**Who it is for**
- Police, rescue and inspection crews need thermal and daylight pictures from the air within minutes of arriving by car.

**Product**
- An eight-rotor electric camera aircraft with a two-window pan-and-tilt turret.
- Premium product: performance comes before price, but cost still counts.
- 60 a year.

**Size, mass and power**
- At most 1.8 m across the turning rotors and 0.8 m high.
- For transport, no piece larger than 650 × 650 × 800 mm. One person readies it without tools.
- Any rotor unit can be changed in the field without tools, and cannot go where its direction of rotation is wrong.
- 6.6 kg without battery.
- 22.2 V, 1.1 kW in hover. 20 minutes of hover with a fifth of the charge left.

**Must fit**
- The customer's battery: six cells, 22 Ah, 2.6 kg, 200 × 90 × 65 mm, with an XT90 plug.
- Thermal camera: body 42 × 42 × 42 mm, lens Ø50 × 21 mm.
- Daylight camera: body 40 × 40 × 60 mm, lens Ø30 × 11 mm.

**Camera view**
- Endless pan. 300°/s on both axes.
- Both cameras see from 30° above level to straight down.
- At level, the legs stay out of a forward arc of at least 220°.
- The turret stays at least 150 mm above the ground.

**Loads and surroundings**
- Each rotor mounting bears 30 N of thrust.
- Landings at three times the aircraft's weight.
- Outdoor use with dust and dew. Dust and mist must stay off the optics.

**Maker**
- A small builder of aerial camera systems with its own machine shop.
- It cannot lay up or cure carbon fibre.
- Moulds must be simple two-plate tools.

---

**Lifting ten kilograms inside 1.8 m**

With the battery, the 6.6 kg target gives 9.2 kg at take-off. Without moulded carbon I expect nearer 7.6 kg empty, so I size for 10.2 kg, or 12.5 N per rotor.

Wide, slow propellers save power. Eight 17-inch propellers on a 1,200 mm motor circle span 2 × (600 + 216) = 1,632 mm, and neighbouring tips clear by 459 − 432 = 27 mm. With the same gap, 19-inch propellers would span 1,815 mm, which is too much. 18-inch ones would fit and save about 6 % of the ideal power, but an arm 33 mm longer is a third more flexible. I keep 17 inches.

The ideal hover power is 8 × 12.5^1.5 / √(2 × 1.225 × 0.1466) = 590 W, with 0.1466 m² of disc per rotor. At 60 % propeller and 80 % drive efficiency, plus 50 W for electronics, that makes 590 / 0.48 + 50 = 1,280 W. Each shaft gives about 123 W at some 60 rev/s, or 0.33 N m. The direct-drive 70 mm motor is rated at 0.4 N m, with 0.6 N m peak.

**Arms that leave without tools**

Fixed arms would make a piece about 1.28 m across. Folding arms would pack, but changing one in the field would still need an electrical plug and a second joint. A pull-out arm does both jobs with one joint.

A turned aluminium spigot, Ø25.94, slides 48 mm into a Ø26 socket and stops on its collar. A floating plug connects power and throttle as the arm goes home. A strap on the arm slides its forked end under a thumb screw on the hub. The screw's cone pulls the strap home, two turns free it, and a clip keeps it captive.

A Ø4 dowel clocks the arm before the contacts meet. It stands on the other side on anticlockwise arms, so a wrong arm meets a closed wall.

**Keeping the arm stiff**

30 N at 330 mm from the seam gives 9.9 N m. At the narrow neck, a nylon shell about 1 mm thick has a bending stiffness of about 13,000 mm⁴ × 7.5 GPa = 98 N m². A bought carbon tube, 26 × 24 mm, has 6,146 mm⁴ × 120 GPa = 738 N m². The tube therefore carries the load and the shell is its fairing.

- Stress in the tube is 9,900 / 473 = 21 MPa. The spigot's plain sections see about 22 MPa.
- On a rigid root the tube alone bends 0.5 mm at the motor.
- With 0.25 kg at its tip it would vibrate at about 79 Hz, above the hover speed.

The hub is not rigid. I estimate 27 to 33 Hz for the arms on the whole aircraft, which the rotors pass while spinning up. This needs a tap test.

**A hub built from sheet**

One large moulded hub would need a costly tool for 60 pieces. Two 1.5 mm ABS shells formed over raised tools give the outside shape instead. Inside, routed phenolic laminate makes a box of floor, deck ring, eight ribs and eight bulkheads.

Each arm socket is held at the bulkhead and at the rib, 138 mm apart. Full thrust puts 30 × 333.4 / 137.6 = 73 N on the rib and 103 N on the bulkhead. Laminate also insulates around the power board.

**Where the turret hangs**

Under the centre, the turret would balance best, but the struts would stand almost abeam and leave about 183° clear ahead. At 148 mm forward they lie some 43° behind the beam. With allowance for the lens opening, about 250° stays clear.

The price is balance: (1.75 × 148 − 2.6 × 10) / 10.2 puts the centre of mass about 23 mm forward. The turret clamps to two Ø12 rails, so it can move aft, and so can the battery. Moving them 35 and 30 mm brings this to about 9 mm.

Four silicone dampers carry the turret. Two posts with washers catch it if the dampers tear.

**Turning two cameras without gears**

Side by side, the cameras would need at least 90 mm between the frame's sides. Stacked, they fit in 56 mm, and the turret's shell stays at Ø150.

Geared servos would be smaller, but their backlash would show in the picture. I use frameless direct-drive motors, magnetic encoders and slip rings.

- Pan: 1.25 kg at a 53 mm radius of gyration, brought to 300°/s in 0.1 s, needs 0.18 N m. The motor gives 0.2 rated and 0.4 peak.
- Tilt: 0.6 kg at 46 mm needs 0.07 N m. The motor gives 0.08 rated and 0.2 peak.

These masses are estimates and the rated margins are thin. Two 6806 bearings carry pan. One 6803 in a turned housing on each milled cheek carries tilt.

**Legs**

Two aluminium struts, Ø25 × 1, splay 20° to foam-sleeved skids. A three-times-weight landing puts 150 N on each. At the lower clamp the lever is 124 mm, so the stress is 150 × 124 / 435 = 43 MPa. Two 7075 plates hold the struts, and four M4 screws spread the fixing over 72 × 188 mm.

**Power and wires**

The battery plug is the isolator. A round board feeds each arm through a 30 A fuse. Supply leads run inside the arms, beside the spar. A fan draws air through the belly and out through the lid. The lid's leads have couplings and slack so that it comes off.

A shower through the lid could short the power board and bring the aircraft down. Two printed guards therefore roof the vents, each with a rim that keeps out water lying on the lid. The battery straps pass under the lid in two closed troughs, which hold what runs in at their slots. The speed controllers lie under the pods' open mouths, so they are potted and their plugs sealed.

**Making sixty aircraft**

- 480 of each arm half justify two moulds in PA6-GF30. Every opening draws vertically, so neither tool needs slides.
- Turret shell and head halves are printed in PA12, because their few curved pieces would not repay tools.
- Flat metal parts are laser-cut, round ones turned, and clamps and cheeks milled. The turret's cover is spun.

**Assembly and service**

1. Bond floor, sockets, ribs, bulkheads and deck, then close the hub.
2. Fit the power board, legs, rails and avionics, then the lid.
3. Bond spigot, spar and arm halves together in a jig that aligns spigot and pod, then add controller and motor.
4. Build the pan drive, hang the finished head under it, and fit shell and cover.
5. Clamp on the turret, slide in the arms, bond each lock post with its arm held home, and fit propellers last.

A worn lock post can be changed from outside. A controller comes out through the pod's mouth once the motor is lifted.

**Check against the brief**

- Span and height: met, 1,632 and 690 mm against 1,800 and 800 mm.
- Packed size: met. The body is about 554 × 526 × 690 mm with the arms off, and an arm with its propeller at most 596 mm long; 650 × 650 × 800 mm is allowed.
- Tool-free set-up and rotor change: met by thumb screw and plug. Set-up within minutes has to be timed, and spare arms tried in lock posts that were bonded to suit others.
- Wrong rotation: met for complete arms and for bare propellers. One swapped propeller could flip the aircraft at take-off, so the screws stand 12 mm apart in clockwise propellers and their motors, and 10 mm in anticlockwise ones. On the wrong motor each hole is 1 mm off its thread, and no screw enters. The cap has slots and serves both. A workshop could still put the wrong motor on an arm, so it checks the spacing and the direction of rotation after each motor change.
- Empty mass: missed, about 7.6 kg against 6.6 kg.
- Hover power: missed, about 1.28 kW.
- Hover time: missed. 488 Wh × 0.8 / 1.28 kW gives 18 minutes. At 9.2 kg the same sums give 1.10 kW and 21 minutes, to be confirmed by a hover test, so turret, hub and landing gear must lose a kilogram between them, plus whatever the longer cheeks and legs and the thicker skid tubes asked for below add. If a weight budget can't find it, would the buyer take the shorter hover?
- Battery and cameras: met, with straps, an XT90 plug and a frame made for them. The straps leave 94 − 2 × 1.4 = 91 mm for the 90 mm battery, the frame 56 mm for the Ø50 lens.
- Endless pan: met by slip ring. 300°/s on both axes: to be tested.
- View: missed upward, met downward. The thermal window begins to be hidden at 10° up and its axis is blocked near 26°. The daylight camera clears the turret over the range, but near 30° up the front propellers and their pods cross its picture. Both see straight down, as the tilt runs to 120° below level. To free the thermal view, the head must hang lower on longer cheeks, over longer legs; how far has to be worked out, and it adds mass. The model below has neither this nor the saved kilogram yet; they must be in before release. Would the buyer accept rotors in the picture near 30°?
- Forward arc: met, about 250° against 220°, or 235° with the turret moved 35 mm aft.
- Ground clearance: met, 169 mm against 150 mm.
- 30 N per rotor: stresses in spar and spigot are low. Even tripled by the notch at the collar, 22 MPa stays under the 95 MPa or so that 6061-T6 bears in fatigue. The bonded arms and hub are to be load-tested.
- Landing: strut stress is low in a level landing, 43 MPa where the tube yields near 240 MPa. All 300 N on one skid's end would bend its Ø16 × 1 tube, at 300 × 194 / 166 = 350 MPa. A 2 mm wall would see 212 MPa and must go into the model. Joints, plates and landings on a skid's end are to be drop-tested.
- Clean optics: gaskets and trunnion seals close the head; to be tested.
- Dust and dew elsewhere: to be tested. The fan draws unfiltered air through the hub, whose boards need a protective coating that isn't in the model yet.
- Maker's limits: met. Carbon parts are bought, and the arm moulds need no slides.
- Cost: not costed; parts and tools must be priced before release.

Two weak spots remain. The shields against rain are untried, and the lid's rim has no gasket and needs one. Water that gets in could still short the power board and bring the aircraft down, so it flies in dry weather only until a spray test has proved guards, troughs, rim and speed controllers. The turret has no roll axis, so the horizon tilts with the airframe. Does the buyer need it levelled in the picture?

design.py (build123d, millimetres) builds the pieces and their assembly, and ends with product, the parts list, where each made piece names the folder of its shop programs. Its other words: bodies: what moves as one, the first standing still; joins: how the copies of a body hold; joints: a tree, each at 0 in the pose drawn; stops: copies that meet at the end of a range; cables: drawn only; order: each copy with the way it comes from, and how far; show: about six seconds of the product at work; carries: the load of its use; yearly: how many are made in a year; spec: the ratings, loads, sizes and flows of such a product; drives: what moves each axis; tools: tool points with their payload; balances: it walks, flies, swims or balances. Part 1 of 4:

FILE: design.py
"""Eight-rotor camera aircraft with a two-window turret. It looks toward -y and stands on its skids."""

import functools
import math

from build123d import *


# ---------------------------------------------------------------- layout
ARMS = 8
SECTOR = 360 / ARMS
ARM_ANGLES = [SECTOR / 2 + SECTOR * k for k in range(ARMS)]
MOTOR_R = 600
SEAM_R = 270  # the arms come off here
PARTING = 486  # height of the joint between upper and lower shells, and of the spigots
BLADE_ANGLES = [128, 153, 41, 157, 81, 116, 12, 64]
PAN, TILT = -8, 10
TILT_UP, TILT_DOWN = 40, -120  # travel from level; past 10 upward the arch begins to hide the thermal window, and the rest serves the daylight camera
BOND = 0.1  # glue line
CLEAR = {2: 2.4, 2.5: 2.9, 3: 3.4, 4: 4.5}  # clearance holes for metric screws

# ---------------------------------------------------------------- hub (shell heights from the parting)
HUB_TOP, HUB_BOTTOM = 25, -51
TOP_FLAT_R, TOP_FOOT_R = 160, 228  # the crown falls to the arms between these
BOTTOM_FLAT_R, BOTTOM_BLEND = 142, 30
CROTCH_R = 155  # the hollow between two arms
ROOT_W, ROOT_TOP, ROOT_BOTTOM, EDGE_R = 47, 20, -37, 14
STUB_TAPER, DRAFT = 2.5, 3
SHELL = 1.5
SEAM_GAP, RIM_GAP, SHELL_BOND = 0.5, 0.05, 0.15
LID_D, LID_GAP, PLATE = 272, 0.3, 2
LID_SCREW_R = 129
VENT_X, VENT_SIZE = (83, 95, 107), (5, 30)
VENT_GUARD, VENT_GUARD_Z = (48, 35), (4, 6, 10)  # sides of its roof and rim; heights of the skirt's edge, the rim and the roof
STRAP_X, STRAP_Y, STRAP_W, STRAP_T, STRAP_SLOT = 45, 50, 20, 1.4, (4, 23)
STRAP_TROUGH = (99, 27, 5.5)  # shuts a strap's two slots off from the hub
STRAP_ARCH = [(-49, 36), (-33, 63), (-5, 70), (30, 61), (48, 36)]
STRAP_TAIL, STRAP_TAIL_AT = (11, 21), (52, 33)
PAD_SIZE, PAD_Y = (32, 120, 1.5), 10
PLUG_AT, PLUG_SIZE, PLUG_Z = (12, -97), (25, 11, 50), 25  # XT90 with its sheath
LEAD_D, LEAD_PITCH, LEAD_BELOW = 5.5, 11, 6  # 8 AWG, on the XT90's pins
LEAD_HOLE = (20, 9)
COUPLING, COUPLING_Y, LEAD_RISE = (8, 32), -58, 18  # the lid's leads unplug here, and their bullets pass its slot
BEARER, BEARER_Y, BEARER_L = (8, 1), 32, 230  # two square tubes under the lid carry the battery
PORT_ANGLE, PORT_Z, PORT_CAP, PORT_STEM = -45, -27, (11, 13, 15), (8, 12)
WHIP_AT, WHIP_BASE, WHIP_TIP = (102, -78), (9, 50), (6.5, 85)
WHIP_THREAD, WHIP_PITCH, WHIP_STEM, WHIP_NUT = 6, 0.75, 8, (9, 2)
LAMP_Z, LAMP_D, LAMP_BEZEL, LAMP_L = -14, 8, (13, 2), 14
AERIAL_R, AERIAL_D, AERIAL_HOLE = (215, 246), 1.2, 3
FLOOR_D, FLOOR_BORE, FLOOR_WINDOW, FLOOR_WINDOW_R = 274, 64, 40, 82
FAN_AT, FAN_SIZE, FAN_PITCH, FAN_BORE, GRILLE_D = (-71, 0), (30, 7), 24, 27, 8  # air comes in through the belly and leaves by the lid's vents
DECK_D, DECK_BORE, DECK_LOBE, DECK_LOBE_R = 278, 244, 36, 138
RIB_R, RIB_T, RIB_W, RIB_TAB, RIB_WINDOW = 129, 3, 40, 14, (26, 20)
BULKHEAD_R, DOWEL_SLOT = 265.1, (4.9, 4.1)
ROOT_GASKET_T, ROOT_GASKET_W = 2.5, 2  # a narrow ring of soft foam; the arm squeezes it by a quarter
HUB_GROMMET_AT, GROMMET_HOLE, GROMMET_BORE = (72, -46), 9, 6
BELLY = PARTING + HUB_BOTTOM
BELLY_SLOPE = (ROOT_BOTTOM - HUB_BOTTOM) / (SEAM_R - BOTTOM_FLAT_R - BOTTOM_BLEND / 2)
FLOOR_Z = BELLY + SHELL + BOND
FLOOR_TOP = FLOOR_Z + PLATE
LID_Z = PARTING + HUB_TOP - SHELL - BOND
LID_TOP = LID_Z + PLATE
DECK_Z = LID_Z - PLATE

# ---------------------------------------------------------------- arm (x from the seam, z from the parting)
ARM_L = MOTOR_R - SEAM_R
ARM_WALL = 1.1
FAIRING_WALL = 0.9  # along the spar; it grows to the pod's wall over the neck
ARM_ROWS = [  # x, width, bottom, top, lower corner radius, upper corner radius
    (0, ROOT_W, ROOT_BOTTOM, ROOT_TOP, EDGE_R, EDGE_R), (40, 44.5, -34, ROOT_TOP, 14, 14), (130, 40, -25, 19, 13, 13),
    (230, 35, -14, 19, 11, 11), (268, 33, -10, 19.5, 9, 10), (287, 40, -10, ROOT_TOP, 8, 8), (303, 61, -11, ROOT_TOP, 8, 6)]
POD_D, POD_TOP, POD_BOTTOM, POD_EDGES, POD_MOUTH = 84, 20.5, -12, (7, 3), 72
MOULD_DRAFT, RIB_DRAFT = 1, 0.5
ARM_RIB_T, LEDGE_H = 0.9, 2  # the root plate lies against a ledge
SPAR_D, SPAR_BORE, SPAR_L, SPAR_RISE = 26, 24, 285, 1  # a carbon tube carries the pod on the spigot, and rises a degree to pass the neck
CRADLE_X, CRADLE_W, CRADLE_FOOT_R = (80, 170, 255), 16, 0.5  # ribs hold the shell on the spar; in the lower half the leads pass on both sides
NECK_RIB_Y = (-4, 0, 4)  # beyond the last cradle the spar is bedded in adhesive on three low ribs of roof and floor
SPAR_STOP_W = 23  # its end is bonded to a wall, which keeps the pod's spray out of the bore
SADDLE_Z, POD_RIB_TOP = -8, 7  # ribs tie the motor's posts to each other and to the pod's wall
ESC_SIZE, ESC_LUG, ESC_LUG_Y = (55, 24, 8), (6, 1), 15.5  # screwed down in the pod's draught; comes out through its mouth
ESC_PLUG_X, FEED_PLUG, PHASE_PLUG = 21, (8, 14, 6), (8, 11, 6)  # angled plugs, pulled upward through the mouth
ESC_TOP = SADDLE_Z + ESC_SIZE[2]
ESC_LUG_Z = ESC_TOP - ESC_LUG[1]
BOSS_D, BOSS_PILOT = 5.5, 2.4
WELL_WALL, WELL_FLOOR, ARM_WELL_WALL = 1.5, 2.5, 1.2  # screw wells
LIMITER, LIMITER_FLANGE, POST_WELL = (3.4, 4.7), (7, 0.8), 7.4  # metal sleeves take the clamping force of the motor cross's screws
LIMITER_HOLE = 4.6  # each sleeve's knurl holds it in its post, flush with the post's top
POST_R, POST_TOP, POD_VENT = 29, 10, 8
DRAIN_X, DRAIN_D, WEIR_X, WEIR_Z = 55, 5, 50, -27  # water that runs down the arm leaves before a weir and the plug
LATCH_SCREW_X, LATCH_PAD, LATCH_BOSS = 12, (10, 1.2), 8
LOCK_X, LATCH_TAIL_X, LATCH_T, LATCH_LOBES, LATCH_WAIST = -23, -36, 2.5, (15, 14), 8
LATCH_FORK, LATCH_SLOT, LATCH_EYE = 9, 4.4, 6.5  # the tail is a fork that slides under the knob
LATCH_Z = ROOT_TOP + LATCH_PAD[1]
KNOB_D, KNOB_H, KNOB_GAP, LOCK_THREAD, LOCK_PITCH = 14, 8, 0.3, 4, 0.7
LOCK_CONE, LOCK_L = 1.2, 9  # a cone under the knob draws the latch home and clamps it on the lock post
LOCK_POST, LOCK_FLANGE = (10, 3.5), (15, 0.8)  # a bed of adhesive under the flange takes up the formed shell's scatter
LOCK_CLIP, LOCK_GROOVE_W, LOCK_LAND = (2.3, 6.3, 0.6), 0.65, 1  # DIN 6799 2.3 in its standard groove keeps the screw in the hub
LOCK_LIFT = 2 * LOCK_PITCH
# The dowel clocks the arm before its plug meets. It stands on the other side on anticlockwise arms, so that none fits a socket of the wrong sense
DOWEL_R, DOWEL_DIP, DOWEL, DOWEL_NOSE, DOWEL_STUD = 19, 30, (4, 16), (1.6, 4), (3, 7)
SOCKET_D, SOCKET_WALL, SOCKET_BORE, SOCKET_R = 28, 1.2, 26, 125
SOCKET_TAIL = 27.2  # turned down behind the bore
SPIGOT_D, SPIGOT_BORE, SPIGOT_IN, SPIGOT_OUT, SPIGOT_COLLAR = 25.94, 24, 50, 25, 30
SPIGOT_RELIEF = (24.3, 35)  # bored wider toward its free end
FERRULE_D, FERRULE_BORE, SPAR_X = 28.2, 26.6, 0.5  # the spigot's outer end takes the spar, with room for its rise and its length
# The arm's connector snaps into a keyed window of each root plate and floats there
CONNECTOR_Z, CONNECTOR, CONNECTOR_KEY, CONNECTOR_FLOAT, CONNECTOR_FLANGE = -23, (24, 10, 14), 3, 0.3, (1.5, 0.8)
CONNECTOR_NOSE, CONNECTOR_SNAP = (17, 7, 7), (0.8, 4, 1)  # the snap arms' thickness, width and barb
CONTACTS = [((4.5, 0), 3.5), ((-4.5, 0), 3.5), ((0, 1.5), 1), ((0, -1.5), 1)]
ROOT_GAP = SEAM_R - BULKHEAD_R - RIB_T
SOCKET_L = SEAM_R - ROOT_GAP - SOCKET_R
SOCKET_DEPTH = SPIGOT_IN - ROOT_GAP + 1

# ---------------------------------------------------------------- motor and propeller (z from the motor's seat)
CROSS_T, CROSS_HUB, CROSS_ARM, CROSS_BORE = 3, 34, 9, 15
MOTOR_Z = POST_TOP + CROSS_T
MOTOR_D, MOTOR_PCD, MOTOR_SHAFT = 70, 25, 4  # base: 4 x M3 on 25
BASE_D, BASE_T, TUBE_D, TUBE_H = 40, 4.5, 15, 19
STATOR_D, STATOR_Z, STATOR_H, STATOR_TEETH = 61, 8, 10, 24
MOTOR_BEARING, MOTOR_BEARING_Z = (4, 11, 4), (2, 15)  # 694
MAGNET_BORE, MAGNET_Z, BELL_Z, BELL_RIM, BELL_CROWN, BELL_HUB, BELL_SPOKES = 62, 7, 20, 1.5, 25, 19, 5
PROP_Z, PROP_HUB, PROP_T = 27, 21, 4  # hub: 4 mm bore, 2 x M3
PROP_SCREWS = {True: 12, False: 10}  # spacing for clockwise and for anticlockwise propellers, so that neither fits the other's motor
PROP_CAP = (18.5, 2)
BLADE_ROWS = [  # radius, leading edge, trailing edge, pitch angle, thickness
    (3, 9, -9, 0, 3.8), (22, 9.5, -9.5, 0, 3.8), (36, 12, -12, 9, 3.8), (55, 17, -22, 19, 3.8), (75, 19, -26, 17.5, 3.5), (100, 18.5, -26, 13, 3),
    (130, 16, -23, 10, 2.5), (160, 13, -19, 8.5, 2), (190, 9, -14, 7, 1.5), (206, 6, -11, 6.5, 1.2), (216, 2, -7, 6, 1)]

# ---------------------------------------------------------------- avionics
POWER_D, BOARD_T, POWER_LIFT, STACK_XY, STACK_H = 104, 1.6, 6, 30, 25
XT60_R, XT60_SIZE, XT60_PITCH, XT60_HOLE, BATTERY_PAD_HOLE = 37, (16, 15.5, 8.2), 7.2, 2.7, 4.4
BATTERY_PADS, REGULATOR_PADS = [(-7, -12), (7, -12)], {"5 V": (0, -45), "12 V": (0, 45)}
MONITOR_AT = (0, 23)  # plug for the battery's voltage and current
TRAY_X, TRAY_W, TRAY_CORNER = (-87, 69), 112, 14
CONTROLLER_SIZE, CONTROLLER_PAD = (39, 58, 17), (36, 52, 3)
VIDEO_AT, VIDEO_SIZE = (-59, 0), (48, 68, 21)
RADIO_AT, RADIO_SIZE = (50, -24), (28, 50, 11)
RADIO_AERIAL, RADIO_JACK_Y = (3, 82), 18  # a quarter-wave whip for 868 MHz lies between two ribs and radiates through the ABS shell
SMA_THREAD, SMA_PITCH, SMA_L, SMA_NUT = 6.35, 25.4 / 36, 5, (8, 10)  # its SMA coupling, 1/4-36 UNS
RECEIVER_AT, RECEIVER_SIZE = (50, 28), (27, 42, 14)
REGULATOR_Y, REGULATOR_SIZE = 88, (42, 28, 11)
COOLER_SIZE, COOLER_FINS, COOLER_WINDOW = (24, 24, 10), 7, 30
POWER_Z = FLOOR_TOP + POWER_LIFT
POWER_TOP = POWER_Z + BOARD_T
TRAY_Z = POWER_TOP + STACK_H
TRAY_TOP = TRAY_Z + PLATE

# ---------------------------------------------------------------- mast (z from the lid)
MAST_AT, MAST_D, MAST_BORE, MAST_TOP = (90, 57), 4, 4.1, 164
MAST_FLANGE, MAST_BODY, MAST_NECK, MAST_SCREW_R, MAST_SET_Z = (27, 2.5), (14, 23), (9, 37), 10.2, 15
SEAT_DISC, SEAT_BOSS = (20, 2), (8, 7)
ANTENNA_D, ANTENNA_H = 60, 13
MAST_CABLE_AT, MAST_CABLE_D, MAST_CABLE_HOLE = (72, 54), 3, 5

# ---------------------------------------------------------------- landing gear (s runs up the strut from the skid's axis)
LEG_Y, LEG_SPLAY, SKID_X = 18, 20, 263
TUBE_WALL = 1
STRUT_D, STRUT_FOOT, STRUT_HEAD = 25, 10, 396
SKID_D, SKID_L, SLEEVE_D, SLEEVE_L, SLEEVE_END = 16, 450, 28, 114, 222
TIP_L, TIP_NOSE, TIP_PLUG = 25, 13, (13.8, 12)
TEE_BAR, TEE_STEM, TEE_WEB, TEE_LUG, TEE_SCREWS = (22, 56), (31, 56), 4, 9, [(20, 16.5), (19.5, 46)]
CLAMP_GAP = 0.3  # each half of a clamp stops this far short of the tube's axis
GEAR_GAP, GEAR_T, GEAR_BEAM, GEAR_POST, GEAR_KNEE = 32, 2, 20, (79, 106), (35, 69)
GEAR_FOOT = (22, 360)  # half width of the outrigger, and where it starts on the strut
GEAR_BLOCK, GEAR_BLOCK_X, BLOCK_SCREW_Z = (12, 18), 94, 13.5  # thickness and depth
GEAR_WING, GEAR_WING_R, GEAR_SCREW_Y = (41, 6), 2, 36  # its wings spread the gear's fixing fore and aft
LEG_CLAMP, LEG_CLAMP_S, LEG_SCREW_X, LEG_HEAD_HOLE = (40, 10), (367, 389), 16.5, 6
RAIL_X, RAIL_D, RAIL_Y = 90, 12, (-182, 82)
RAIL_PLAY = 0.4  # the rails pass clear through the gear plates
RAIL_CLAMP, RAIL_SCREW_X = (26, 8.5, 8), 9.5  # width, height from the axis, thickness
HANGER_Y, HANGER_SCREW_X, HANGER_WINDOW = 66, 6, (14, 30, 5)
SKID_Z = SLEEVE_D / 2

# ---------------------------------------------------------------- turret (from the crossing of its axes)
TURRET_Y, TURRET_Z = -148, 242
TURRET_R, TURRET_TOP, PRINT_WALL = 75, 117, 1.5
PRINT_PILOT = 2.3  # for 2.9 mm thread-forming screws
CHEEK_X, ARCH_Z, CHEEK_SLOT = 41, 28, 57
COVER_D, COVER_Z, COVER_T, COVER_CORNER = 154, 115, 1.2, 5
INLET_Z, INLET_ANGLE, INLET_HOLE = 125, 60, 9.2  # for a round panel socket, M9 x 0.5
INLET_THREAD, INLET_PITCH, INLET_L, INLET_FLANGE, INLET_NUT = 9, 0.5, 11, (11, 1.5), (11.5, 2)
INLET_PLUG, INLET_NOSE = (9.5, 22), (7, 8)
DAMPER_R, DAMPER_D, DAMPER_H = 56.5, 10, 10  # 4 x M3 on an 80 mm square
DAMPER_END, DAMPER_BOSS = 1.2, (5, 4.8)  # steel ends
CATCH_AT, CATCH_H, CATCH_HOLE, CATCH_WASHER = [(55, 17), (-55, -17)], 15, 10, (15, 2)  # stand clear of the mount plate, and catch the turret if a damper tears
MOUNT_T, MOUNT_D, MOUNT_BAR, MOUNT_CLAMP_Y, MOUNT_WINDOW = 3, 126, 54, 22, 40
GASKET_H = 2
# Pan drive
TABLE_Z, TABLE_T, TABLE_D = 76.5, 2.5, 146
TABLE_TOP = TABLE_Z + TABLE_T
TABLE_NOTCH, TABLE_CABLE_AT, TABLE_WINDOW = (61, 16), (33, 32), (56, 20, 56)
TABLE_CABLE_SLOT, COUPLER_AT, COUPLER_SIZE = (16, 7), (50, 27), (10, 6, 5)  # the slot passes the bus plug
LUG_AT, LUG_D, LUG_H = (50, 42), 8, 12
CUP_D, CUP_T, CUP_TOP = 81, 1.5, 97
PAN_STATOR, PAN_ROTOR = (47, 70, 10), (71, 78, 11)  # bore, outside, height
PAN_BEARING, PAN_BEARING_Z, PAN_SPACER = (30, 42, 7), 87, 7  # 6806
PAN_LANDS = (33, 39)  # shoulders touch one ring only
PAN_TOP = PAN_BEARING_Z + 2 * PAN_BEARING[2] + PAN_SPACER
HOUSING_Z, HOUSING_FLANGE, HOUSING_SHOULDER = 86, (82, 4), 56
HOUSING_TOP = PAN_TOP - 0.1  # so that the retainer bears on the outer rings
SHAFT_BORE, SHAFT_PILOT, SHAFT_FLANGE, SHAFT_SCREW_R = 23, 26, (46, 4.5), 19.5
NUT_THREAD, NUT_PITCH, NUT_D, NUT_H, NUT_HOLE = 28, 1, 38, 5.5, (2.5, 3, 3.5)  # holes in its rim for a hook spanner: size, depth, height
PAN_RING_Z = PAN_TOP + NUT_H + 0.5  # the code ring is centred and bonded on the shaft's pilot, against a shoulder and clear of the nut
RETAINER_D, RETAINER_T, RETAINER_SCREW_R = 57, 2, 25
PILLAR_R, PILLAR_H, BRACKET_T, BRACKET_D = 36, 12, 2.5, 82
BRACKET_Z = HOUSING_TOP + PILLAR_H
COVER_TOP = BRACKET_Z + BRACKET_T + PILLAR_H + COVER_T
MOUNT_Z = COVER_TOP + DAMPER_H
RAIL_Z = TURRET_Z + MOUNT_Z - RAIL_CLAMP[1]
HANGER_H = BELLY - RAIL_Z
PAN_RING, PAN_HEAD_AT, HEAD_SIZE = (26, 46, 2), (-19, 0), (12, 16, 3.5)
HEAD_PEG, HEAD_PEG_R, PEG_HOLE = (2, 1.5), 6, 2.05  # two pegs locate each read head
PAN_SLIP, PAN_SLIP_FLANGE, PAN_SLIP_SCREW_R = (22, 26, 7.8, 8), (44.5, 2.4), 17.5  # capsule and its spindle
AXIS_BOARD, AXIS_LIFT = (37, 43.5, 70), 3  # half width, inner edge, outer radius
AXIS_HOLES = [(-32.5, 48), (32.5, 48)]
AXIS_PLUGS, AXIS_PLUG_H = {"bus in": (21, 48), "bus out": (6, 48), "encoder": (-8, 48), "motor": (-20, 48)}, 7.3  # JST GH, upright
BUSH_T, BUSH_AT, BUSH_GRIP = 3, 1, 0.2  # rubber bushes drive the slip rings by their spindles; each is slit with a knife to go over the leads
# Tilt drive
YOKE_X, YOKE_T, YOKE_W, YOKE_BOSS, YOKE_FOOT, YOKE_SCREW_Y = 43.5, 4, 44, 66, (10, 8), 14
YOKE_WINDOW, YOKE_WINDOW_Z, YOKE_BLEND = (26, 22), 50, 9
TILT_BEARING, TILT_LANDS = (17, 26, 5), (19.8, 23.5)  # 6803
TILT_PILOT, TILT_FLANGE, TILT_BODY, TILT_SCREW_R, CAP_SCREW_R = (30, 1.5), (64, 2), (53, 14.5), 29.3, 20
TILT_LIP = 1
TILT_STATOR, TILT_ROTOR = (32, 50, 9), (17, 31, 10)
TILT_X = YOKE_X + YOKE_T  # the housing's seat
TILT_BEARING_X = TILT_X - TILT_PILOT[1]
TILT_INNER_X = TILT_BEARING_X + TILT_BEARING[2]
TILT_END = TILT_X + TILT_BODY[1]
TRUNNION_BORE, TRUNNION_PILOT, TRUNNION_FLANGE, TRUNNION_SCREW_R, TRUNNION_END = 13.5, (16, 2), (33, 3), 13, 61
TILT_RING, TILT_HEAD_AT, CAP_T = (17, 34, 7), (0, 15.5), 2
TILT_SLIP, TILT_SLIP_FLANGE = (12.5, 15, 5, 5), (24, 1.5)
SEAL_D, SEAL_T = 32, 3
STOP_R, STOP_ANGLE, STOP_PIN, STOP_PAD, STOP_LUG = 22, 12, (3, 6), (6, 2), (7, 3)
STOP_HOLE, STOP_BACKING = 2.98, (14, 4)  # a press fit for the pin; the wall behind the lug is thickened
TRUNNION_HOLE, TRUNNION_SEAL = 23, (23.8, 3)  # the head's halves squeeze the seal's 2 mm by a fifth
# Head
HEAD_R, HEAD_X, HEAD_BACK = 73, 40, 54
HEAD_RIDGE, HEAD_LEAN = (62, -4.5), 12  # two flats meet in a crease between the windows
WINDOWS = {  # height, bore, depth of the pane's seat, clear opening, pane's thickness, hood's bore
    "thermal": (30, 60, 35.6, 48, 3, 53), "daylight": (-31, 44, 43.6, 32, 2, 38)}
HEAD_SCREW_AT, HEAD_BOSS, HEAD_WELL = (34.2, 40), (9, 11), 6
HEAD_FLANGE, HEAD_GASKET_T, HEAD_SQUEEZE = (4.1, 2), 1, 0.2  # flange: width from the skin, thickness
BACK_SCREW_AT, BACK_WELL, BACK_WINDOW = (14, 26), 5.2, 26
FRAME_X, FRAME_Y, FRAME_T, FRAME_BEND, FRAME_PLATE, FRAME_SIDE = 31, 30, 3, 4, (44, 92), 36
FRAME_SLOT, FRAME_SLOT_AT, CAMERA_SCREW_AT = (22, 12), (6, -1), (12, 40)
THERMAL_BODY, THERMAL_LENS = (42, 42), (50, 21)
DAY_BODY, DAY_LENS = (40, 60), (30, 11)
IMAGE_SIZE, IMAGE_PAD, MOTION_SIZE, MOTION_X = (36, 36, 16), 24, (12, 14, 4), -14
SINK_SIZE, SINK_BASE, SINK_FINS = (36, 36, 10), 2.5, 9
BREATHER_Z, BREATHER_STEM, BREATHER_HEAD = 33, 6, (10, 4)

UP = (Align.CENTER, Align.CENTER, Align.MIN)
DOWN = (Align.CENTER, Align.CENTER, Align.MAX)
CUT = Mode.SUBTRACT


# ================================================================ drawing aids
def tan(angle):
    return math.tan(math.radians(angle))


def polar(r, angle):
    return r * math.cos(math.radians(angle)), r * math.sin(math.radians(angle))


def circle_of(r, count, start=0):
    return [polar(r, start + 360 * k / count) for k in range(count)]


def corners(x, y):
    return [(x, y), (-x, y), (-x, -y), (x, -y)]


def on_leg(u, s):
    """x and z of the point that lies s up the right strut and u outboard of it."""
    c, n = polar(1, LEG_SPLAY)
    return SKID_X + u * c - s * n, SKID_Z + u * n + s * c


def chamfered(points):
    """The corners (r, z), with those given as (r, z, size) cut off by a chamfer."""
    out = []
    for before, (r, z, *size), after in zip(points[-1:] + points, points, points[1:] + points[:1]):
        here = Vector(r, z)
        ends = [here + (Vector(*p[:2]) - here).normalized() * size[0] for p in (before, after)] if size else [here]
        out += [(p.X, p.Y) for p in ends]
    return out


def half_section(points):
    """Sketch for a piece that is turned about z."""
    with BuildSketch(Plane.XZ) as sketch:
        with BuildLine():
            Polyline(*chamfered(points), close=True)
        make_face()
    return sketch.sketch


def even(rows, count):
    """Rows at even steps, on curves that pass through the given ones and never overshoot them."""
    steps = [b[0] - a[0] for a, b in zip(rows, rows[1:])]
    rates = [[(v - u) / h for u, v in zip(a, b)] for a, b, h in zip(rows, rows[1:], steps)]
    slopes = [rates[0], *([2 * p * q / (p + q) if p * q > 0 else 0 for p, q in zip(a, b)] for a, b in zip(rates, rates[1:])), rates[-1]]
    out = []
    for i in range(count):
        x = rows[0][0] + i * sum(steps) / (count - 1)
        k = max(j for j in range(len(steps)) if rows[j][0] <= x)
        t, h = (x - rows[k][0]) / steps[k], steps[k]
        out.append([(1 + 2 * t) * (1 - t) ** 2 * a + t * (1 - t) ** 2 * h * p + t * t * (3 - 2 * t) * b + t * t * (t - 1) * h * q
                    for a, b, p, q in zip(rows[k], rows[k + 1], slopes[k], slopes[k + 1])])
    return out


def arm_section(width, height, radius):
    """Half an arm's section: as wide as given at the parting, drafted, with two round corners. height is negative below."""
    crown = width / 2 - abs(height) * tan(DRAFT)
    with BuildSketch() as sketch:
        with BuildLine():
            Polyline((width / 2, 0), (crown, height), (-crown, height), (-width / 2, 0), close=True)
        make_face()
        fillet([v for v in sketch.vertices() if abs(v.Y) > 1], radius)
    return sketch.sketch


def drafted(d, z0, z1, angle):
    """A boss or a core pin along z that is d across at z0 and grows toward z1."""
    grown = d / 2 + abs(z1 - z0) * tan(angle)
    with BuildPart() as part:
        revolve(half_section([(0, z0), (d / 2, z0), (grown, z1), (0, z1)]), Axis.Z)
    return part.part


def ring(bore, outside, height):
    with BuildPart() as part:
        with BuildSketch():
            Circle(outside / 2)
            Circle(bore / 2, mode=CUT)
        extrude(amount=height)
    return part.part


# ================================================================ hub
def star(inset, reach):
    """Plan of the hub at the parting: eight tapered stubs with round hollows between them."""
    taper = math.radians(STUB_TAPER)
    lean = math.sin(math.radians(SECTOR / 2) + taper)
    hollow = (CROTCH_R * lean - ROOT_W / 2 * math.cos(taper) - SEAM_R * math.sin(taper)) / (1 - lean)
    touch = Vector(*polar(CROTCH_R + hollow, SECTOR / 2)) - Vector(math.sin(taper), math.cos(taper)) * (hollow + inset)
    tip = Vector(reach, touch.Y - (reach - touch.X) * math.tan(taper))
    with BuildSketch() as sketch:
        with BuildLine():
            for angle in ARM_ANGLES:
                left = [p.rotate(Axis.Z, angle) for p in (tip, touch)]
                right = [Vector(p.X, -p.Y).rotate(Axis.Z, angle) for p in (touch, tip)]
                Polyline(*right, *left)
                ThreePointArc(left[1], polar(CROTCH_R - inset, angle + SECTOR / 2), right[0].rotate(Axis.Z, SECTOR))
        make_face()
    return sketch.sketch


def crown(side, inset, skirt):
    """Half section of the hub's top (side 1) or belly (side -1)."""
    rim = 2 * SEAM_R - CROTCH_R
    flat, root = (z - side * inset for z in ((HUB_TOP, ROOT_TOP) if side > 0 else (HUB_BOTTOM, ROOT_BOTTOM)))
    with BuildSketch(Plane.XZ) as sketch:
        with BuildLine():
            if side > 0:
                middle = ((TOP_FLAT_R + TOP_FOOT_R) / 2, (flat + root) / 2)
                start, end = (TOP_FLAT_R, flat), (rim, root)
                TangentArc(start, middle, tangent=(1, 0))
                TangentArc((TOP_FOOT_R, root), middle, tangent=(-1, 0))
                Line((TOP_FOOT_R, root), end)
            else:
                leg = BOTTOM_BLEND / 2 / math.hypot(1, BELLY_SLOPE)
                middle = (BOTTOM_FLAT_R + BOTTOM_BLEND / 2 + leg, flat + BELLY_SLOPE * leg)
                start, end = (BOTTOM_FLAT_R, flat), (rim, root + BELLY_SLOPE * (rim - SEAM_R))
                TangentArc(start, middle, tangent=(1, 0))
                Line(middle, end)
            Polyline(end, (rim, -side * (skirt + 1)), (0, -side * (skirt + 1)), (0, flat), start)
        make_face()
    return sketch.sketch


@functools.cache
def hub_body(side, inset=0, skirt=0, reach=SEAM_R + 14):
    """The solid above or below the parting; inset gives the room inside, skirt carries its walls on past the parting."""
    with BuildPart() as part:
        plan = Pos(0, 0, -side * skirt) * star(inset - skirt * tan(DRAFT), reach)
        extrude(plan, amount=HUB_TOP - HUB_BOTTOM, dir=(0, 0, side), taper=DRAFT)
        revolve(crown(side, inset, skirt), Axis.Z, mode=Mode.INTERSECT)
        walls = [f for f in part.faces() if abs(f.normal_at().Z) < 0.1 and math.hypot(f.center().X, f.center().Y) < SEAM_R]
        fillet([e for f in walls for e in f.edges() if min(v.Z * side for v in e.vertices()) > 5], EDGE_R - inset)
    return part.part


def hub_shell(side):
    with BuildPart() as part:
        add(hub_body(side))
        add(hub_body(side, SHELL), mode=CUT)
        with BuildSketch(Plane.XY.offset(side * RIM_GAP)):
            RegularPolygon(SEAM_R - SEAM_GAP, ARMS, major_radius=False)
        extrude(amount=side * (HUB_TOP - HUB_BOTTOM), mode=Mode.INTERSECT)
    return part.part


LOCK_HOLES = [(polar(SEAM_R + LOCK_X, a), LOCK_POST[0] + 2 * BOND) for a in ARM_ANGLES]
STACK_AT = corners(STACK_XY, STACK_XY)
BLOCK_AT = [(s * GEAR_BLOCK_X, LEG_Y) for s in (1, -1)]
GEAR_SCREW_AT = [(x, y + s * GEAR_SCREW_Y) for x, y in BLOCK_AT for s in (1, -1)]
FAN_HOLES = corners(FAN_PITCH / 2, FAN_PITCH / 2)
FAN_SCREW_AT = [(FAN_AT[0] + x, FAN_AT[1] + y) for x, y in FAN_HOLES[::2]]
GRILLE_HOLES = [((FAN_AT[0] + x, FAN_AT[1] + y), GRILLE_D) for x, y in [(0, 0), *circle_of((FAN_BORE - GRILLE_D) / 2, 6)]]
HANGER_AT = corners(RAIL_X, HANGER_Y)
HANGER_SCREW_AT = [(x + s * HANGER_SCREW_X, y) for x, y in HANGER_AT for s in (1, -1)]
FLOOR_HOLES = [*((p, CLEAR[3]) for p in STACK_AT + HANGER_SCREW_AT + FAN_SCREW_AT), *((p, CLEAR[4]) for p in GEAR_SCREW_AT), (HUB_GROMMET_AT, GROMMET_HOLE),
               (WHIP_AT, WHIP_THREAD + 0.4)]
WALL_HOLES = [(-90, LAMP_Z, LAMP_D + 2 * BOND), (PORT_ANGLE, PORT_Z, PORT_STEM[0] + 2 * BOND)]  # direction, height, size
AERIAL_HOLES = [(polar(r, ARM_ANGLES[-1]), AERIAL_HOLE) for r in AERIAL_R]
LID_SCREW_AT = circle_of(LID_SCREW_R, 4, 45)
MAST_SCREW_AT = [(MAST_AT[0] + x, MAST_AT[1] + y) for x, y in circle_of(MAST_SCREW_R, 4, 45)]


def discs(holes):
    """Sketch of holes, each (place, diameter)."""
    with BuildSketch() as sketch:
        for place, d in holes:
            with Locations(place):
                Circle(d / 2)
    return sketch.sketch


def make_hub_upper():
    with BuildPart() as part:
        add(hub_shell(1))
        extrude(discs([((0, 0), LID_D + 2 * LID_GAP), *LOCK_HOLES]), amount=2 * HUB_TOP, mode=CUT)
    return part.part


def make_hub_lower():
    with BuildPart() as part:
        add(hub_shell(-1))
        extrude(discs(FLOOR_HOLES + AERIAL_HOLES + GRILLE_HOLES), amount=2 * HUB_BOTTOM, mode=CUT)
        for angle, z, d in WALL_HOLES:
            extrude(Plane.YZ.rotated((0, 0, angle)).offset(CROTCH_R) * discs([((0, z), d)]), amount=d, both=True, mode=CUT)
    return part.part


def rib_slots():
    with BuildSketch() as sketch:
        with PolarLocations(RIB_R, ARMS, SECTOR / 2):
            SlotCenterToCenter(RIB_TAB, RIB_T + 2 * BOND, rotation=90)
    return sketch.sketch


def make_floor():
    with BuildPart() as part:
        with BuildSketch():
            Circle(FLOOR_D / 2)
            add(rib_slots(), mode=CUT)
            add(discs(FLOOR_HOLES), mode=CUT)
            add(discs([((0, 0), FLOOR_BORE), *((p, FLOOR_WINDOW) for p in circle_of(FLOOR_WINDOW_R, 4, 45)[:3]), (FAN_AT, FAN_BORE)]), mode=CUT)
        extrude(amount=PLATE)
    return part.part


def make_deck_ring():
    with BuildPart() as part:
        with BuildSketch() as sketch:
            Circle(DECK_D / 2)
            with PolarLocations(DECK_LOBE_R, ARMS, SECTOR / 2):
                Circle(DECK_LOBE / 2)
            fillet([v for v in sketch.vertices() if abs(math.hypot(v.X, v.Y) - DECK_D / 2) < 0.01 and abs(v.Y) > 1], RIB_T)
            Circle(DECK_BORE / 2, mode=CUT)
            add(rib_slots(), mode=CUT)
            add(discs([(p, BROACH_HOLE) for p in LID_SCREW_AT]), mode=CUT)
        extrude(amount=PLATE)
    return part.part


def make_lid():
    with BuildPart() as part:
        with BuildSketch():
            Circle(LID_D / 2)
            with Locations(*[(s * x, 0) for x in VENT_X for s in (1, -1)]):
                SlotOverall(VENT_SIZE[1], VENT_SIZE[0], rotation=90, mode=CUT)
            with Locations(*corners(STRAP_X, STRAP_Y)):
                SlotOverall(STRAP_SLOT[1], STRAP_SLOT[0], rotation=90, mode=CUT)
            with Locations(PLUG_AT):
                SlotOverall(*LEAD_HOLE, mode=CUT)
            add(discs([*((p, CLEAR[3]) for p in LID_SCREW_AT), *((p, CLEAR[2.5]) for p in MAST_SCREW_AT), (MAST_CABLE_AT, MAST_CABLE_HOLE)]), mode=CUT)
        extrude(amount=PLATE)
    return part.part


def make_vent_guard():  # z = 0 lies on the lid; air rises inside the rim, turns under the roof and leaves below the skirt
    (side, rim), (edge, low, roof) = VENT_GUARD, VENT_GUARD_Z
    with BuildPart() as part:
        with BuildSketch():
            Rectangle(rim, rim)
            Rectangle(rim - 2 * PRINT_WALL, rim - 2 * PRINT_WALL, mode=CUT)
        extrude(amount=roof)
        with Locations((0, 0, low)):  # the rim's corners carry the roof
            Box(side, rim - 8, roof - low, align=UP, mode=CUT)
            Box(rim - 8, side, roof - low, align=UP, mode=CUT)
        with BuildSketch(Plane.XY.offset(roof)):
            RectangleRounded(side, side, 4)
        extrude(amount=PRINT_WALL)
        with BuildSketch(Plane.XY.offset(edge)):
            RectangleRounded(side, side, 4)
            RectangleRounded(side - 2 * PRINT_WALL, side - 2 * PRINT_WALL, 4 - PRINT_WALL, mode=CUT)
        extrude(amount=roof - edge)
    return part.part


def make_strap_trough():  # z = 0 lies against the lid
    length, width, depth = STRAP_TROUGH
    with BuildPart() as part:
        with BuildSketch():
            RectangleRounded(length, width, 3)
        extrude(amount=-depth)
        with BuildSketch():
            RectangleRounded(length - 2 * PRINT_WALL, width - 2 * PRINT_WALL, 3 - PRINT_WALL)
        extrude(amount=PRINT_WALL - depth, mode=CUT)
    return part.part


def make_lid_bearer():
    side, wall = BEARER
    with BuildPart() as part:
        with BuildSketch():
            Rectangle(side, side)
            Rectangle(side - 2 * wall, side - 2 * wall, mode=CUT)
        extrude(amount=BEARER_L / 2, both=True)
    return part.part


def make_hub_rib():  # stands between floor and deck ring
    low, high = FLOOR_TOP - PARTING, DECK_Z - PARTING
    tab = PLATE - 2 * BOND
    with BuildPart() as part:
        with BuildSketch():
            with Locations((0, (low + high) / 2)):
                Rectangle(RIB_W, high - low)
                Rectangle(RIB_TAB, high - low + 2 * tab)
            with Locations(*[(s * (RIB_TAB + RIB_T) / 2, z) for s in (1, -1) for z in (low, high)]):
                Circle(RIB_T / 2, mode=CUT)
            Circle(SOCKET_TAIL / 2 + BOND, mode=CUT)
            with Locations((0, (low - SOCKET_D / 2) / 2)):
                RectangleRounded(*RIB_WINDOW, RIB_T, mode=CUT)
        extrude(amount=RIB_T)
    return part.part


DOWEL_AT = polar(DOWEL_R, -DOWEL_DIP)


def inner_section(width, bottom, top, radius, inset):
    """The whole section of a stub or an arm, this far in from the skin."""
    with BuildSketch() as sketch:
        add(arm_section(width - 2 * inset, top - inset, radius - inset))
        add(arm_section(width - 2 * inset, bottom + inset, radius - inset))
    return sketch.sketch


def stub_end(inset=0):
    """What fills a stub near the seam."""
    return inner_section(ROOT_W + 2 * ROOT_GAP * tan(STUB_TAPER), ROOT_BOTTOM, ROOT_TOP, EDGE_R, SHELL + SHELL_BOND + inset)


def keyed(width, height, key):
    """A rectangle whose lower corners are cut off, so that it fits one way up only."""
    with BuildSketch() as sketch:
        Rectangle(width, height)
        chamfer(sketch.vertices().group_by(Axis.Y)[0], key)
    return sketch.sketch


def connector_window():
    with BuildSketch() as sketch:
        with Locations((0, CONNECTOR_Z)):
            add(keyed(CONNECTOR[0] + 2 * CONNECTOR_FLOAT, CONNECTOR[1] + 2 * CONNECTOR_FLOAT, CONNECTOR_KEY))
        fillet(sketch.vertices(), 1.3)
    return sketch.sketch


def make_root_bulkhead():  # closes a stub and carries its socket; turned over for an anticlockwise arm
    with BuildPart() as part:
        with BuildSketch():
            add(stub_end())
            Circle(SOCKET_D / 2 + BOND, mode=CUT)
            add(connector_window(), mode=CUT)
            with Locations(DOWEL_AT):
                SlotOverall(*DOWEL_SLOT, rotation=-DOWEL_DIP, mode=CUT)
        extrude(amount=RIB_T)
    return part.part


def make_root_gasket():
    with BuildPart() as part:
        with BuildSketch():
            add(stub_end())
            add(stub_end(ROOT_GASKET_W), mode=CUT)
        extrude(amount=ROOT_GASKET_T)
    return part.part


def make_lock_post():  # z = 0 is the latch's seat; bonded from outside, so that a worn lock can be changed in the closed hub
    (d, h), (flange, t) = LOCK_POST, LOCK_FLANGE
    with BuildPart() as part:
        revolve(half_section([(LOCK_THREAD / 2, -h), (d / 2, -h, 0.3), (d / 2, -t), (flange / 2, -t), (flange / 2, 0, 0.3), (LOCK_THREAD / 2, 0)]), Axis.Z)
    return part.part


def make_arm_socket():  # z runs outward; the mouth is flush with the bulkhead
    inner, step = SOCKET_D / 2 - SOCKET_WALL, SOCKET_L - SOCKET_DEPTH
    with BuildPart() as part:
        revolve(half_section([(inner, 0), (SOCKET_TAIL / 2, 0, 0.3), (SOCKET_TAIL / 2, step - 8), (SOCKET_D / 2, step - 6), (SOCKET_D / 2, SOCKET_L),
                              (SOCKET_BORE / 2, SOCKET_L, 0.4), (SOCKET_BORE / 2, step + 0.5), (inner, step)]), Axis.Z)
    return part.part


def make_avionics_deck():  # insulates the avionics from the power board
    with BuildPart() as part:
        with BuildSketch():
            with Locations((sum(TRAY_X) / 2, 0)):
                RectangleRounded(TRAY_X[1] - TRAY_X[0], TRAY_W, TRAY_CORNER)
            with Locations(VIDEO_AT):  # the transmitter's cooler hangs through it, over the fan
                RectangleRounded(COOLER_WINDOW, COOLER_WINDOW, RIB_T, mode=CUT)
            add(discs([(p, CLEAR[3]) for p in STACK_AT]), mode=CUT)
        extrude(amount=PLATE)
    return part.part


def make_power_board():
    with BuildPart() as part:
        with BuildSketch():
            Circle(POWER_D / 2)
            add(discs([*((p, 3.2) for p in STACK_AT), *((p, BATTERY_PAD_HOLE) for p in BATTERY_PADS)]), mode=CUT)
            with PolarLocations(XT60_R, ARMS, SECTOR / 2):
                with GridLocations(1, XT60_PITCH, 1, 2):
                    Circle(XT60_HOLE / 2, mode=CUT)
        extrude(amount=BOARD_T)
    return part.part


def make_pad(size):
    with BuildPart() as part:
        with BuildSketch():
            RectangleRounded(size[0], size[1], 2)
        extrude(amount=size[2])
    return part.part


def make_battery_pad():
    return make_pad(PAD_SIZE)


def make_controller_pad():
    return make_pad(CONTROLLER_PAD)


# ================================================================ arm
def pod_section(side, wall):
    height = (POD_TOP if side > 0 else POD_BOTTOM) - side * wall
    r = POD_D / 2 - wall
    with BuildSketch(Plane.XZ) as sketch:
        with BuildLine():
            Polyline((0, 0), (r, 0), (r - abs(height) * tan(MOULD_DRAFT), height), (0, height), close=True)
        make_face()
        fillet([v for v in sketch.vertices() if v.X > 1 and abs(v.Y) > 1], POD_EDGES[side > 0] - wall)
    return sketch.sketch


def arm_wall(x):
    """The shell's thickness at x."""
    share = (x - CRADLE_X[-1]) / (SPAR_X + SPAR_L - CRADLE_X[-1])
    return FAIRING_WALL + (ARM_WALL - FAIRING_WALL) * min(max(share, 0), 1)


@functools.cache
def arm_body(side, wall=0):
    """The arm with its pod, above or below the parting; wall, as at the pod, gives the room inside."""
    rows = even(ARM_ROWS, 28)
    sections = []
    for before, (x, width, bottom, top, lower, upper), after in zip(rows[:1] + rows, rows, rows[1:] + rows[-1:]):
        flare = min(math.hypot(1, (after[1] - before[1]) / (after[0] - before[0]) / 2), 1.25)
        height, radius = (top, upper) if side > 0 else (bottom, lower)
        inset = wall * arm_wall(x) / ARM_WALL
        sections.append(Plane.YZ.offset(x - (x == 0)) * arm_section(width - 2 * inset * flare, height - side * inset, radius - inset))
    with BuildPart() as part:
        loft(sections)
        revolve(Pos(ARM_L, 0, 0) * pod_section(side, wall), Axis((ARM_L, 0, 0), (0, 0, 1)))
        split(bisect_by=root_face(side))
    return part.part


def root_face(side):
    return Plane((0, 0, 0), z_dir=(1, 0, -side * tan(RIB_DRAFT)))


def arm_inside(x, inset):
    """The arm's section at x, this far in from its wall."""
    _, width, bottom, top, radius, _ = min(even(ARM_ROWS, ARM_ROWS[-1][0] + 1), key=lambda row: abs(row[0] - x))
    return inner_section(width, bottom, top, radius, arm_wall(x) + inset)


def rib(start, end, z, far, crest=ARM_RIB_T):
    """A drafted rib between two places, from its crest at z to its foot at far."""
    a, b = Vector(*start), Vector(*end)
    foot = crest / 2 + abs(far - z) * tan(RIB_DRAFT)
    along = (b - a).normalized()
    with BuildPart() as part:
        with BuildSketch(Plane(a, x_dir=(-along.Y, along.X, 0), z_dir=along)):
            with BuildLine():
                Polyline((-crest / 2, z), (crest / 2, z), (foot, far), (-foot, far), close=True)
            make_face()
        extrude(amount=(b - a).length)
    return part.part


POST_AT = [(ARM_L + x, y) for x, y in circle_of(POST_R, 4, 45)]
ESC_SCREW_AT = [(ARM_L, side * ESC_LUG_Y) for side in (1, -1)]
VENT_AT = [(ARM_L + x, y) for x, y in ((0, 0), *circle_of(POST_R + 1, 4))]  # they also drain the bays between the pod's ribs
LEDGE_X = RIB_T + ARM_RIB_T
SPAR_STOP_X = SPAR_X + SPAR_L + SPAR_D / 2 * tan(SPAR_RISE) + BOND + ARM_RIB_T / 2
SPAR = Pos(SPIGOT_OUT / 2, 0, 0) * Rot(0, -SPAR_RISE, 0) * Plane.YZ.offset(SPAR_X - SPIGOT_OUT / 2).location  # z runs outward along the spar


def spar_room(side):
    """The spar with its glue line, and its drafted way into a half."""
    r = SPAR_D / 2 + BOND
    y, z = polar(r, side * DRAFT)
    mouth = y + r * tan(DRAFT)
    with BuildPart() as part:
        with BuildSketch(Plane(SPAR)):
            with BuildLine():
                ThreePointArc((y, z), (0, side * r), (-y, z))
                Polyline((-y, z), (-mouth, z - side * r), (mouth, z - side * r), (y, z))
            make_face()
        extrude(amount=ARM_L)
    return part.part


def cross_rib(x, width, side, far):
    """A drafted rib across a half, rounded at its foot."""
    with BuildPart() as part:
        add(rib((x, -width / 2), (x, width / 2), 0, far, ARM_RIB_T + 2 * CRADLE_FOOT_R))
        for s in (1, -1):
            flank = Plane((x + s * ARM_RIB_T / 2, 0, 0), x_dir=(0, 1, 0), z_dir=(1, 0, -s * side * tan(RIB_DRAFT)))
            with BuildPart(mode=CUT) as room:
                extrude(flank * arm_inside(x + s, -BOND / 2), amount=RIB_T, dir=s * flank.z_dir)
                fillet(room.faces().sort_by(Axis.X)[0 if s > 0 else -1].edges(), CRADLE_FOOT_R)
    return part.part


@functools.cache
def arm_ribs(side):
    """What stands inside a half: the root plate's ledge, the spar's cradles, bed and stop, bosses, and the motor's posts with their ribs."""
    far, floor = side * (HUB_TOP - HUB_BOTTOM) / 2, POD_BOTTOM + ARM_WALL / 2
    post, reach = POST_AT[0][1], POD_D / 2
    width, stop = (ROOT_W, SPAR_D) if side > 0 else (CRADLE_W, SPAR_STOP_W)
    with BuildPart() as part:
        add(rib((LEDGE_X, -ROOT_W), (LEDGE_X, ROOT_W), 0, far))
        extrude(Plane.YZ.offset(LEDGE_X) * arm_inside(LEDGE_X, LEDGE_H), amount=RIB_T, both=True, mode=CUT)
        for x in CRADLE_X:
            add(cross_rib(x, width, side, far))
        for y in NECK_RIB_Y:
            add(rib((CRADLE_X[-1], y), (SPAR_STOP_X, y), 0, far))
        add(spar_room(side), mode=CUT)
        add(cross_rib(SPAR_STOP_X, stop, side, far))
        if side > 0:
            with Locations((LATCH_SCREW_X, 0)):
                add(drafted(LATCH_BOSS, FERRULE_D / 2 + 0.5, far, RIB_DRAFT))
        else:
            add(rib((WEIR_X, -ROOT_W), (WEIR_X, ROOT_W), WEIR_Z, far))
            for s in (1, -1):
                add(rib((ARM_L - reach - post, s * post), (ARM_L + reach, s * post), 0, far))
                add(rib((ARM_L + s * post, -reach), (ARM_L + s * post, reach), SADDLE_Z, far))
                for t in (1, -1):
                    add(rib((ARM_L + s * post, t * post), (ARM_L + s * post, t * reach), 0, far))
        add(arm_body(side, ARM_WALL / 2), mode=Mode.INTERSECT)
        if side < 0:
            with Locations(*POST_AT):
                add(drafted(POST_WELL + 2 * ARM_WELL_WALL, POST_TOP, floor, MOULD_DRAFT))
            with Locations(*ESC_SCREW_AT):
                add(drafted(BOSS_D, ESC_LUG_Z, floor, RIB_DRAFT))
            for s in (1, -1):
                add(rib((ARM_L - post, s * post), (ARM_L + post, s * post), POD_RIB_TOP, floor))
    return part.part

@functools.cache
def arm_core_holes(side):
    """Openings that are formed from the inside: screw holes, the pod's mouth or its vents, and the arm's drain."""
    with BuildPart() as part:
        if side < 0:
            with Locations((DRAIN_X, 0)):
                add(drafted(DRAIN_D, ROOT_BOTTOM, 0, MOULD_DRAFT))
            add(arm_body(side), mode=Mode.INTERSECT)
        skin, d, places = (POD_TOP, POD_MOUTH, [(ARM_L, 0)]) if side > 0 else (POD_BOTTOM, POD_VENT, VENT_AT)
        with Locations(*places):
            add(drafted(d, skin, skin - side * (ARM_WALL + 1), MOULD_DRAFT))
        if side < 0:
            with Locations(*[(x, y, POST_TOP) for x, y in POST_AT]):
                Cylinder(LIMITER_HOLE / 2, WELL_FLOOR, align=DOWN)
            with Locations(*ESC_SCREW_AT):
                add(drafted(BOSS_PILOT, POD_BOTTOM + 1.5 * ARM_WALL, ESC_LUG_Z, RIB_DRAFT))
    return part.part


@functools.cache
def arm_wells(side):
    """Openings that are formed from the outside: screw wells below, the latch's insert above."""
    with BuildPart() as part:
        if side > 0:
            with Locations((LATCH_SCREW_X, 0, LATCH_Z)):
                Cylinder(INSERT[0] / 2, INSERT[1] + 1, align=DOWN)
        else:
            with Locations(*POST_AT):
                add(drafted(POST_WELL, POST_TOP - WELL_FLOOR, POD_BOTTOM - 1, MOULD_DRAFT))
    return part.part


@functools.cache
def arm_outside(side):
    with BuildPart() as part:
        add(arm_body(side))
        if side > 0:
            with Locations((LATCH_SCREW_X, 0)):
                add(drafted(LATCH_PAD[0], LATCH_Z, ROOT_TOP - ARM_WALL / 2, DRAFT))
    return part.part


def make_arm_half(side):
    with BuildPart() as part:
        add(arm_outside(side))
        add(arm_body(side, ARM_WALL), mode=CUT)
        add(arm_ribs(side))
        add(arm_core_holes(side), mode=CUT)
        add(arm_wells(side), mode=CUT)
    return part.part


def make_arm_upper():
    return make_arm_half(1)


def make_arm_lower():
    return make_arm_half(-1)


def make_root_plate():  # closes the arm and carries spigot, dowel and plug; turned over in an anticlockwise arm
    with BuildPart() as part:
        with BuildSketch():
            add(arm_inside(RIB_T, BOND))
            add(connector_window(), mode=CUT)
            add(discs([((0, 0), FERRULE_D + 2 * BOND), (DOWEL_AT, DOWEL_STUD[0] + BOND)]), mode=CUT)
        extrude(amount=RIB_T)
    return part.part


def make_arm_spigot():  # z runs outward from the seam; its collar lies between root plate and socket
    r, bore, relief, step = SPIGOT_D / 2, SPIGOT_BORE / 2, SPIGOT_RELIEF[0] / 2, SPIGOT_RELIEF[1] - SPIGOT_IN
    with BuildPart() as part:
        revolve(half_section([
            (relief, -SPIGOT_IN), (r, -SPIGOT_IN, 0.5), (r, -ROOT_GAP), (SPIGOT_COLLAR / 2, -ROOT_GAP), (SPIGOT_COLLAR / 2, 0), (FERRULE_D / 2, 0),
            (FERRULE_D / 2, SPIGOT_OUT, 0.3), (FERRULE_BORE / 2, SPIGOT_OUT, 0.3), (FERRULE_BORE / 2, 0), (bore, 0), (bore, step + 1), (relief, step)]), Axis.Z)
    return part.part


def make_arm_spar():
    return ring(SPAR_BORE, SPAR_D, SPAR_L)


def make_arm_dowel():  # z = 0 is its shoulder
    (d, length), (tip, taper), (stud, stud_l) = DOWEL, DOWEL_NOSE, DOWEL_STUD
    with BuildPart() as part:
        revolve(half_section([(0, -length), (tip / 2, -length), (d / 2, taper - length), (d / 2, 0), (stud / 2, 0), (stud / 2, stud_l, 0.4), (0, stud_l)]), Axis.Z)
    return part.part


def make_latch_blank():
    with BuildPart() as part:
        with BuildSketch() as sketch:
            with Locations(((LOCK_X + LATCH_SCREW_X) / 2, 0)):
                Rectangle(LATCH_SCREW_X - LOCK_X, LATCH_WAIST)
            with Locations((LATCH_TAIL_X - LATCH_WAIST / 2, 0)):
                RectangleRounded(LOCK_X - LATCH_TAIL_X + LATCH_WAIST / 2, LATCH_FORK, 0.6, align=(Align.MIN, Align.CENTER))
            add(discs([((LOCK_X, 0), LATCH_LOBES[0]), ((LATCH_SCREW_X, 0), LATCH_LOBES[1])]))
            fillet([v for v in sketch.vertices() if 1 < abs(v.Y) < LATCH_FORK / 2 + 0.01 and v.X > LATCH_TAIL_X], LATCH_WAIST / 2)
            mouth = LATCH_TAIL_X - LATCH_WAIST / 2
            half = [(LOCK_X, LATCH_SLOT / 2), (LATCH_TAIL_X, LATCH_SLOT / 2), (mouth - 1, LATCH_SLOT / 2 + 1)]
            with BuildLine():
                Polyline(*half, *[(x, -y) for x, y in reversed(half)], close=True)
            make_face(mode=CUT)
            add(discs([((LOCK_X, 0), LATCH_EYE), ((LATCH_SCREW_X, 0), CLEAR[3])]), mode=CUT)
        extrude(amount=LATCH_T)
    return part.part


def make_latch():
    with BuildPart() as part:
        add(make_latch_blank())
        with Locations((LOCK_X, 0, LATCH_T)):
            Cone(LATCH_EYE / 2, LATCH_EYE / 2 + LOCK_CONE, LOCK_CONE, align=DOWN, mode=CUT)
    return part.part


LOCK_GROOVE_Z = LOCK_LAND - LOCK_L


def make_thumb_screw_blank():  # z = 0 is the top of the latch
    with BuildPart() as part:
        revolve(half_section([
            (0, -LOCK_L), (LOCK_THREAD / 2, -LOCK_L, 0.2), (LOCK_THREAD / 2, -LOCK_CONE), (LATCH_EYE / 2, -LOCK_CONE), (LATCH_EYE / 2 + LOCK_CONE + KNOB_GAP, KNOB_GAP),
            (KNOB_D / 2, KNOB_GAP, 0.6), (KNOB_D / 2, KNOB_H, 0.8), (0, KNOB_H)]), Axis.Z)
    return part.part


def make_thumb_screw():
    with BuildPart() as part:
        add(make_thumb_screw_blank())
        with Locations((0, 0, LOCK_GROOVE_Z)):
            add(ring(LOCK_CLIP[0], KNOB_D, LOCK_GROOVE_W), mode=CUT)
    return part.part


MOTOR_SCREW_AT = circle_of(MOTOR_PCD / 2, 4)


def make_motor_cross():
    with BuildPart() as part:
        with BuildSketch() as sketch:
            for angle in (45, 135):
                SlotCenterToCenter(2 * POST_R, CROSS_ARM, rotation=angle)
            Circle(CROSS_HUB / 2)
            fillet([v for v in sketch.vertices() if abs(math.hypot(v.X, v.Y) - CROSS_HUB / 2) < 0.01 and abs(v.Y) > 1], CROSS_T)
            add(discs([((0, 0), CROSS_BORE), *((p, CLEAR[3]) for p in MOTOR_SCREW_AT), *((p, 3) for p in circle_of(POST_R, 4, 45))]), mode=CUT)
        extrude(amount=CROSS_T)
    return part.part


PROP_SCREW_AT = {clockwise: circle_of(apart / 2, 2) for clockwise, apart in PROP_SCREWS.items()}


def make_propeller_cap():
    with BuildPart() as part:
        with BuildSketch():
            Circle(PROP_CAP[0] / 2)
            add(discs([((0, 0), MOTOR_SHAFT + 0.4)]), mode=CUT)
            with Locations(*circle_of(sum(PROP_SCREWS.values()) / 4, 2)):  # slots serve both spacings
                SlotCenterToCenter((PROP_SCREWS[True] - PROP_SCREWS[False]) / 2, CLEAR[3], mode=CUT)
        extrude(amount=PROP_CAP[1])
    return part.part


# ================================================================ landing gear, rails and mast
def leg_holes(hand):
    """Places in a gear plate of the clamps' right (hand 1) or left (-1) holes."""
    return [(s * x, z - BELLY) for s in (1, -1) for x, z in (on_leg(s * hand * LEG_SCREW_X, along) for along in LEG_CLAMP_S)]


def make_gear_plate():  # y = 0 lies against the belly
    width, start = GEAR_FOOT
    outrigger = [(x, z - BELLY) for x, z in (on_leg(width, STRUT_HEAD), on_leg(width, start), on_leg(-width, start))]
    right = [(GEAR_POST[1], 0), (GEAR_POST[1], -GEAR_KNEE[0]), *outrigger, (GEAR_POST[0], -GEAR_KNEE[1]), (GEAR_POST[0], -GEAR_BEAM)]
    with BuildPart() as part:
        with BuildSketch() as sketch:
            with BuildLine():
                Polyline(*right, *[(-x, y) for x, y in reversed(right)], close=True)
            make_face()
            fillet([v for v in sketch.vertices() if v.Y < -1], 2 * GEAR_T)
            with Locations(*[(x, 0) for x, _ in BLOCK_AT]):
                RectangleRounded(GEAR_BLOCK[0] + 0.4, 2 * (GEAR_WING[1] + GEAR_WING_R + 1), 1, mode=CUT)
            add(discs([*((p, CLEAR[3]) for p in leg_holes(1)), *((p, LEG_HEAD_HOLE) for p in leg_holes(-1)), *(((x, -BLOCK_SCREW_Z), CLEAR[4]) for x, _ in BLOCK_AT),
                       *(((s * RAIL_X, -HANGER_H), RAIL_D + RAIL_PLAY) for s in (1, -1))]), mode=CUT)
        extrude(amount=GEAR_T)
    return part.part


END_THREAD = 8  # depth of the tapped holes in blocks and hangers


def make_gear_block():  # x runs fore and aft, and y = 0 lies against the belly
    (thickness, depth), (reach, wing) = GEAR_BLOCK, GEAR_WING
    with BuildPart() as part:
        with BuildSketch() as sketch:
            Rectangle(GEAR_GAP, depth, align=(Align.CENTER, Align.MAX))
            Rectangle(2 * reach, wing, align=(Align.CENTER, Align.MAX))
            fillet([v for v in sketch.vertices() if abs(v.Y + wing) < 0.01 and abs(v.X) < GEAR_GAP], GEAR_WING_R)
        extrude(amount=thickness / 2, both=True)
        extrude(Plane.XZ * discs([(p, 4) for p in circle_of(GEAR_SCREW_Y, 2)]), amount=wing, mode=CUT)
        for side in (1, -1):
            extrude(Plane.YZ.offset(side * GEAR_GAP / 2) * discs([((-BLOCK_SCREW_Z, 0), 4)]), amount=-side * END_THREAD, mode=CUT)
    return part.part
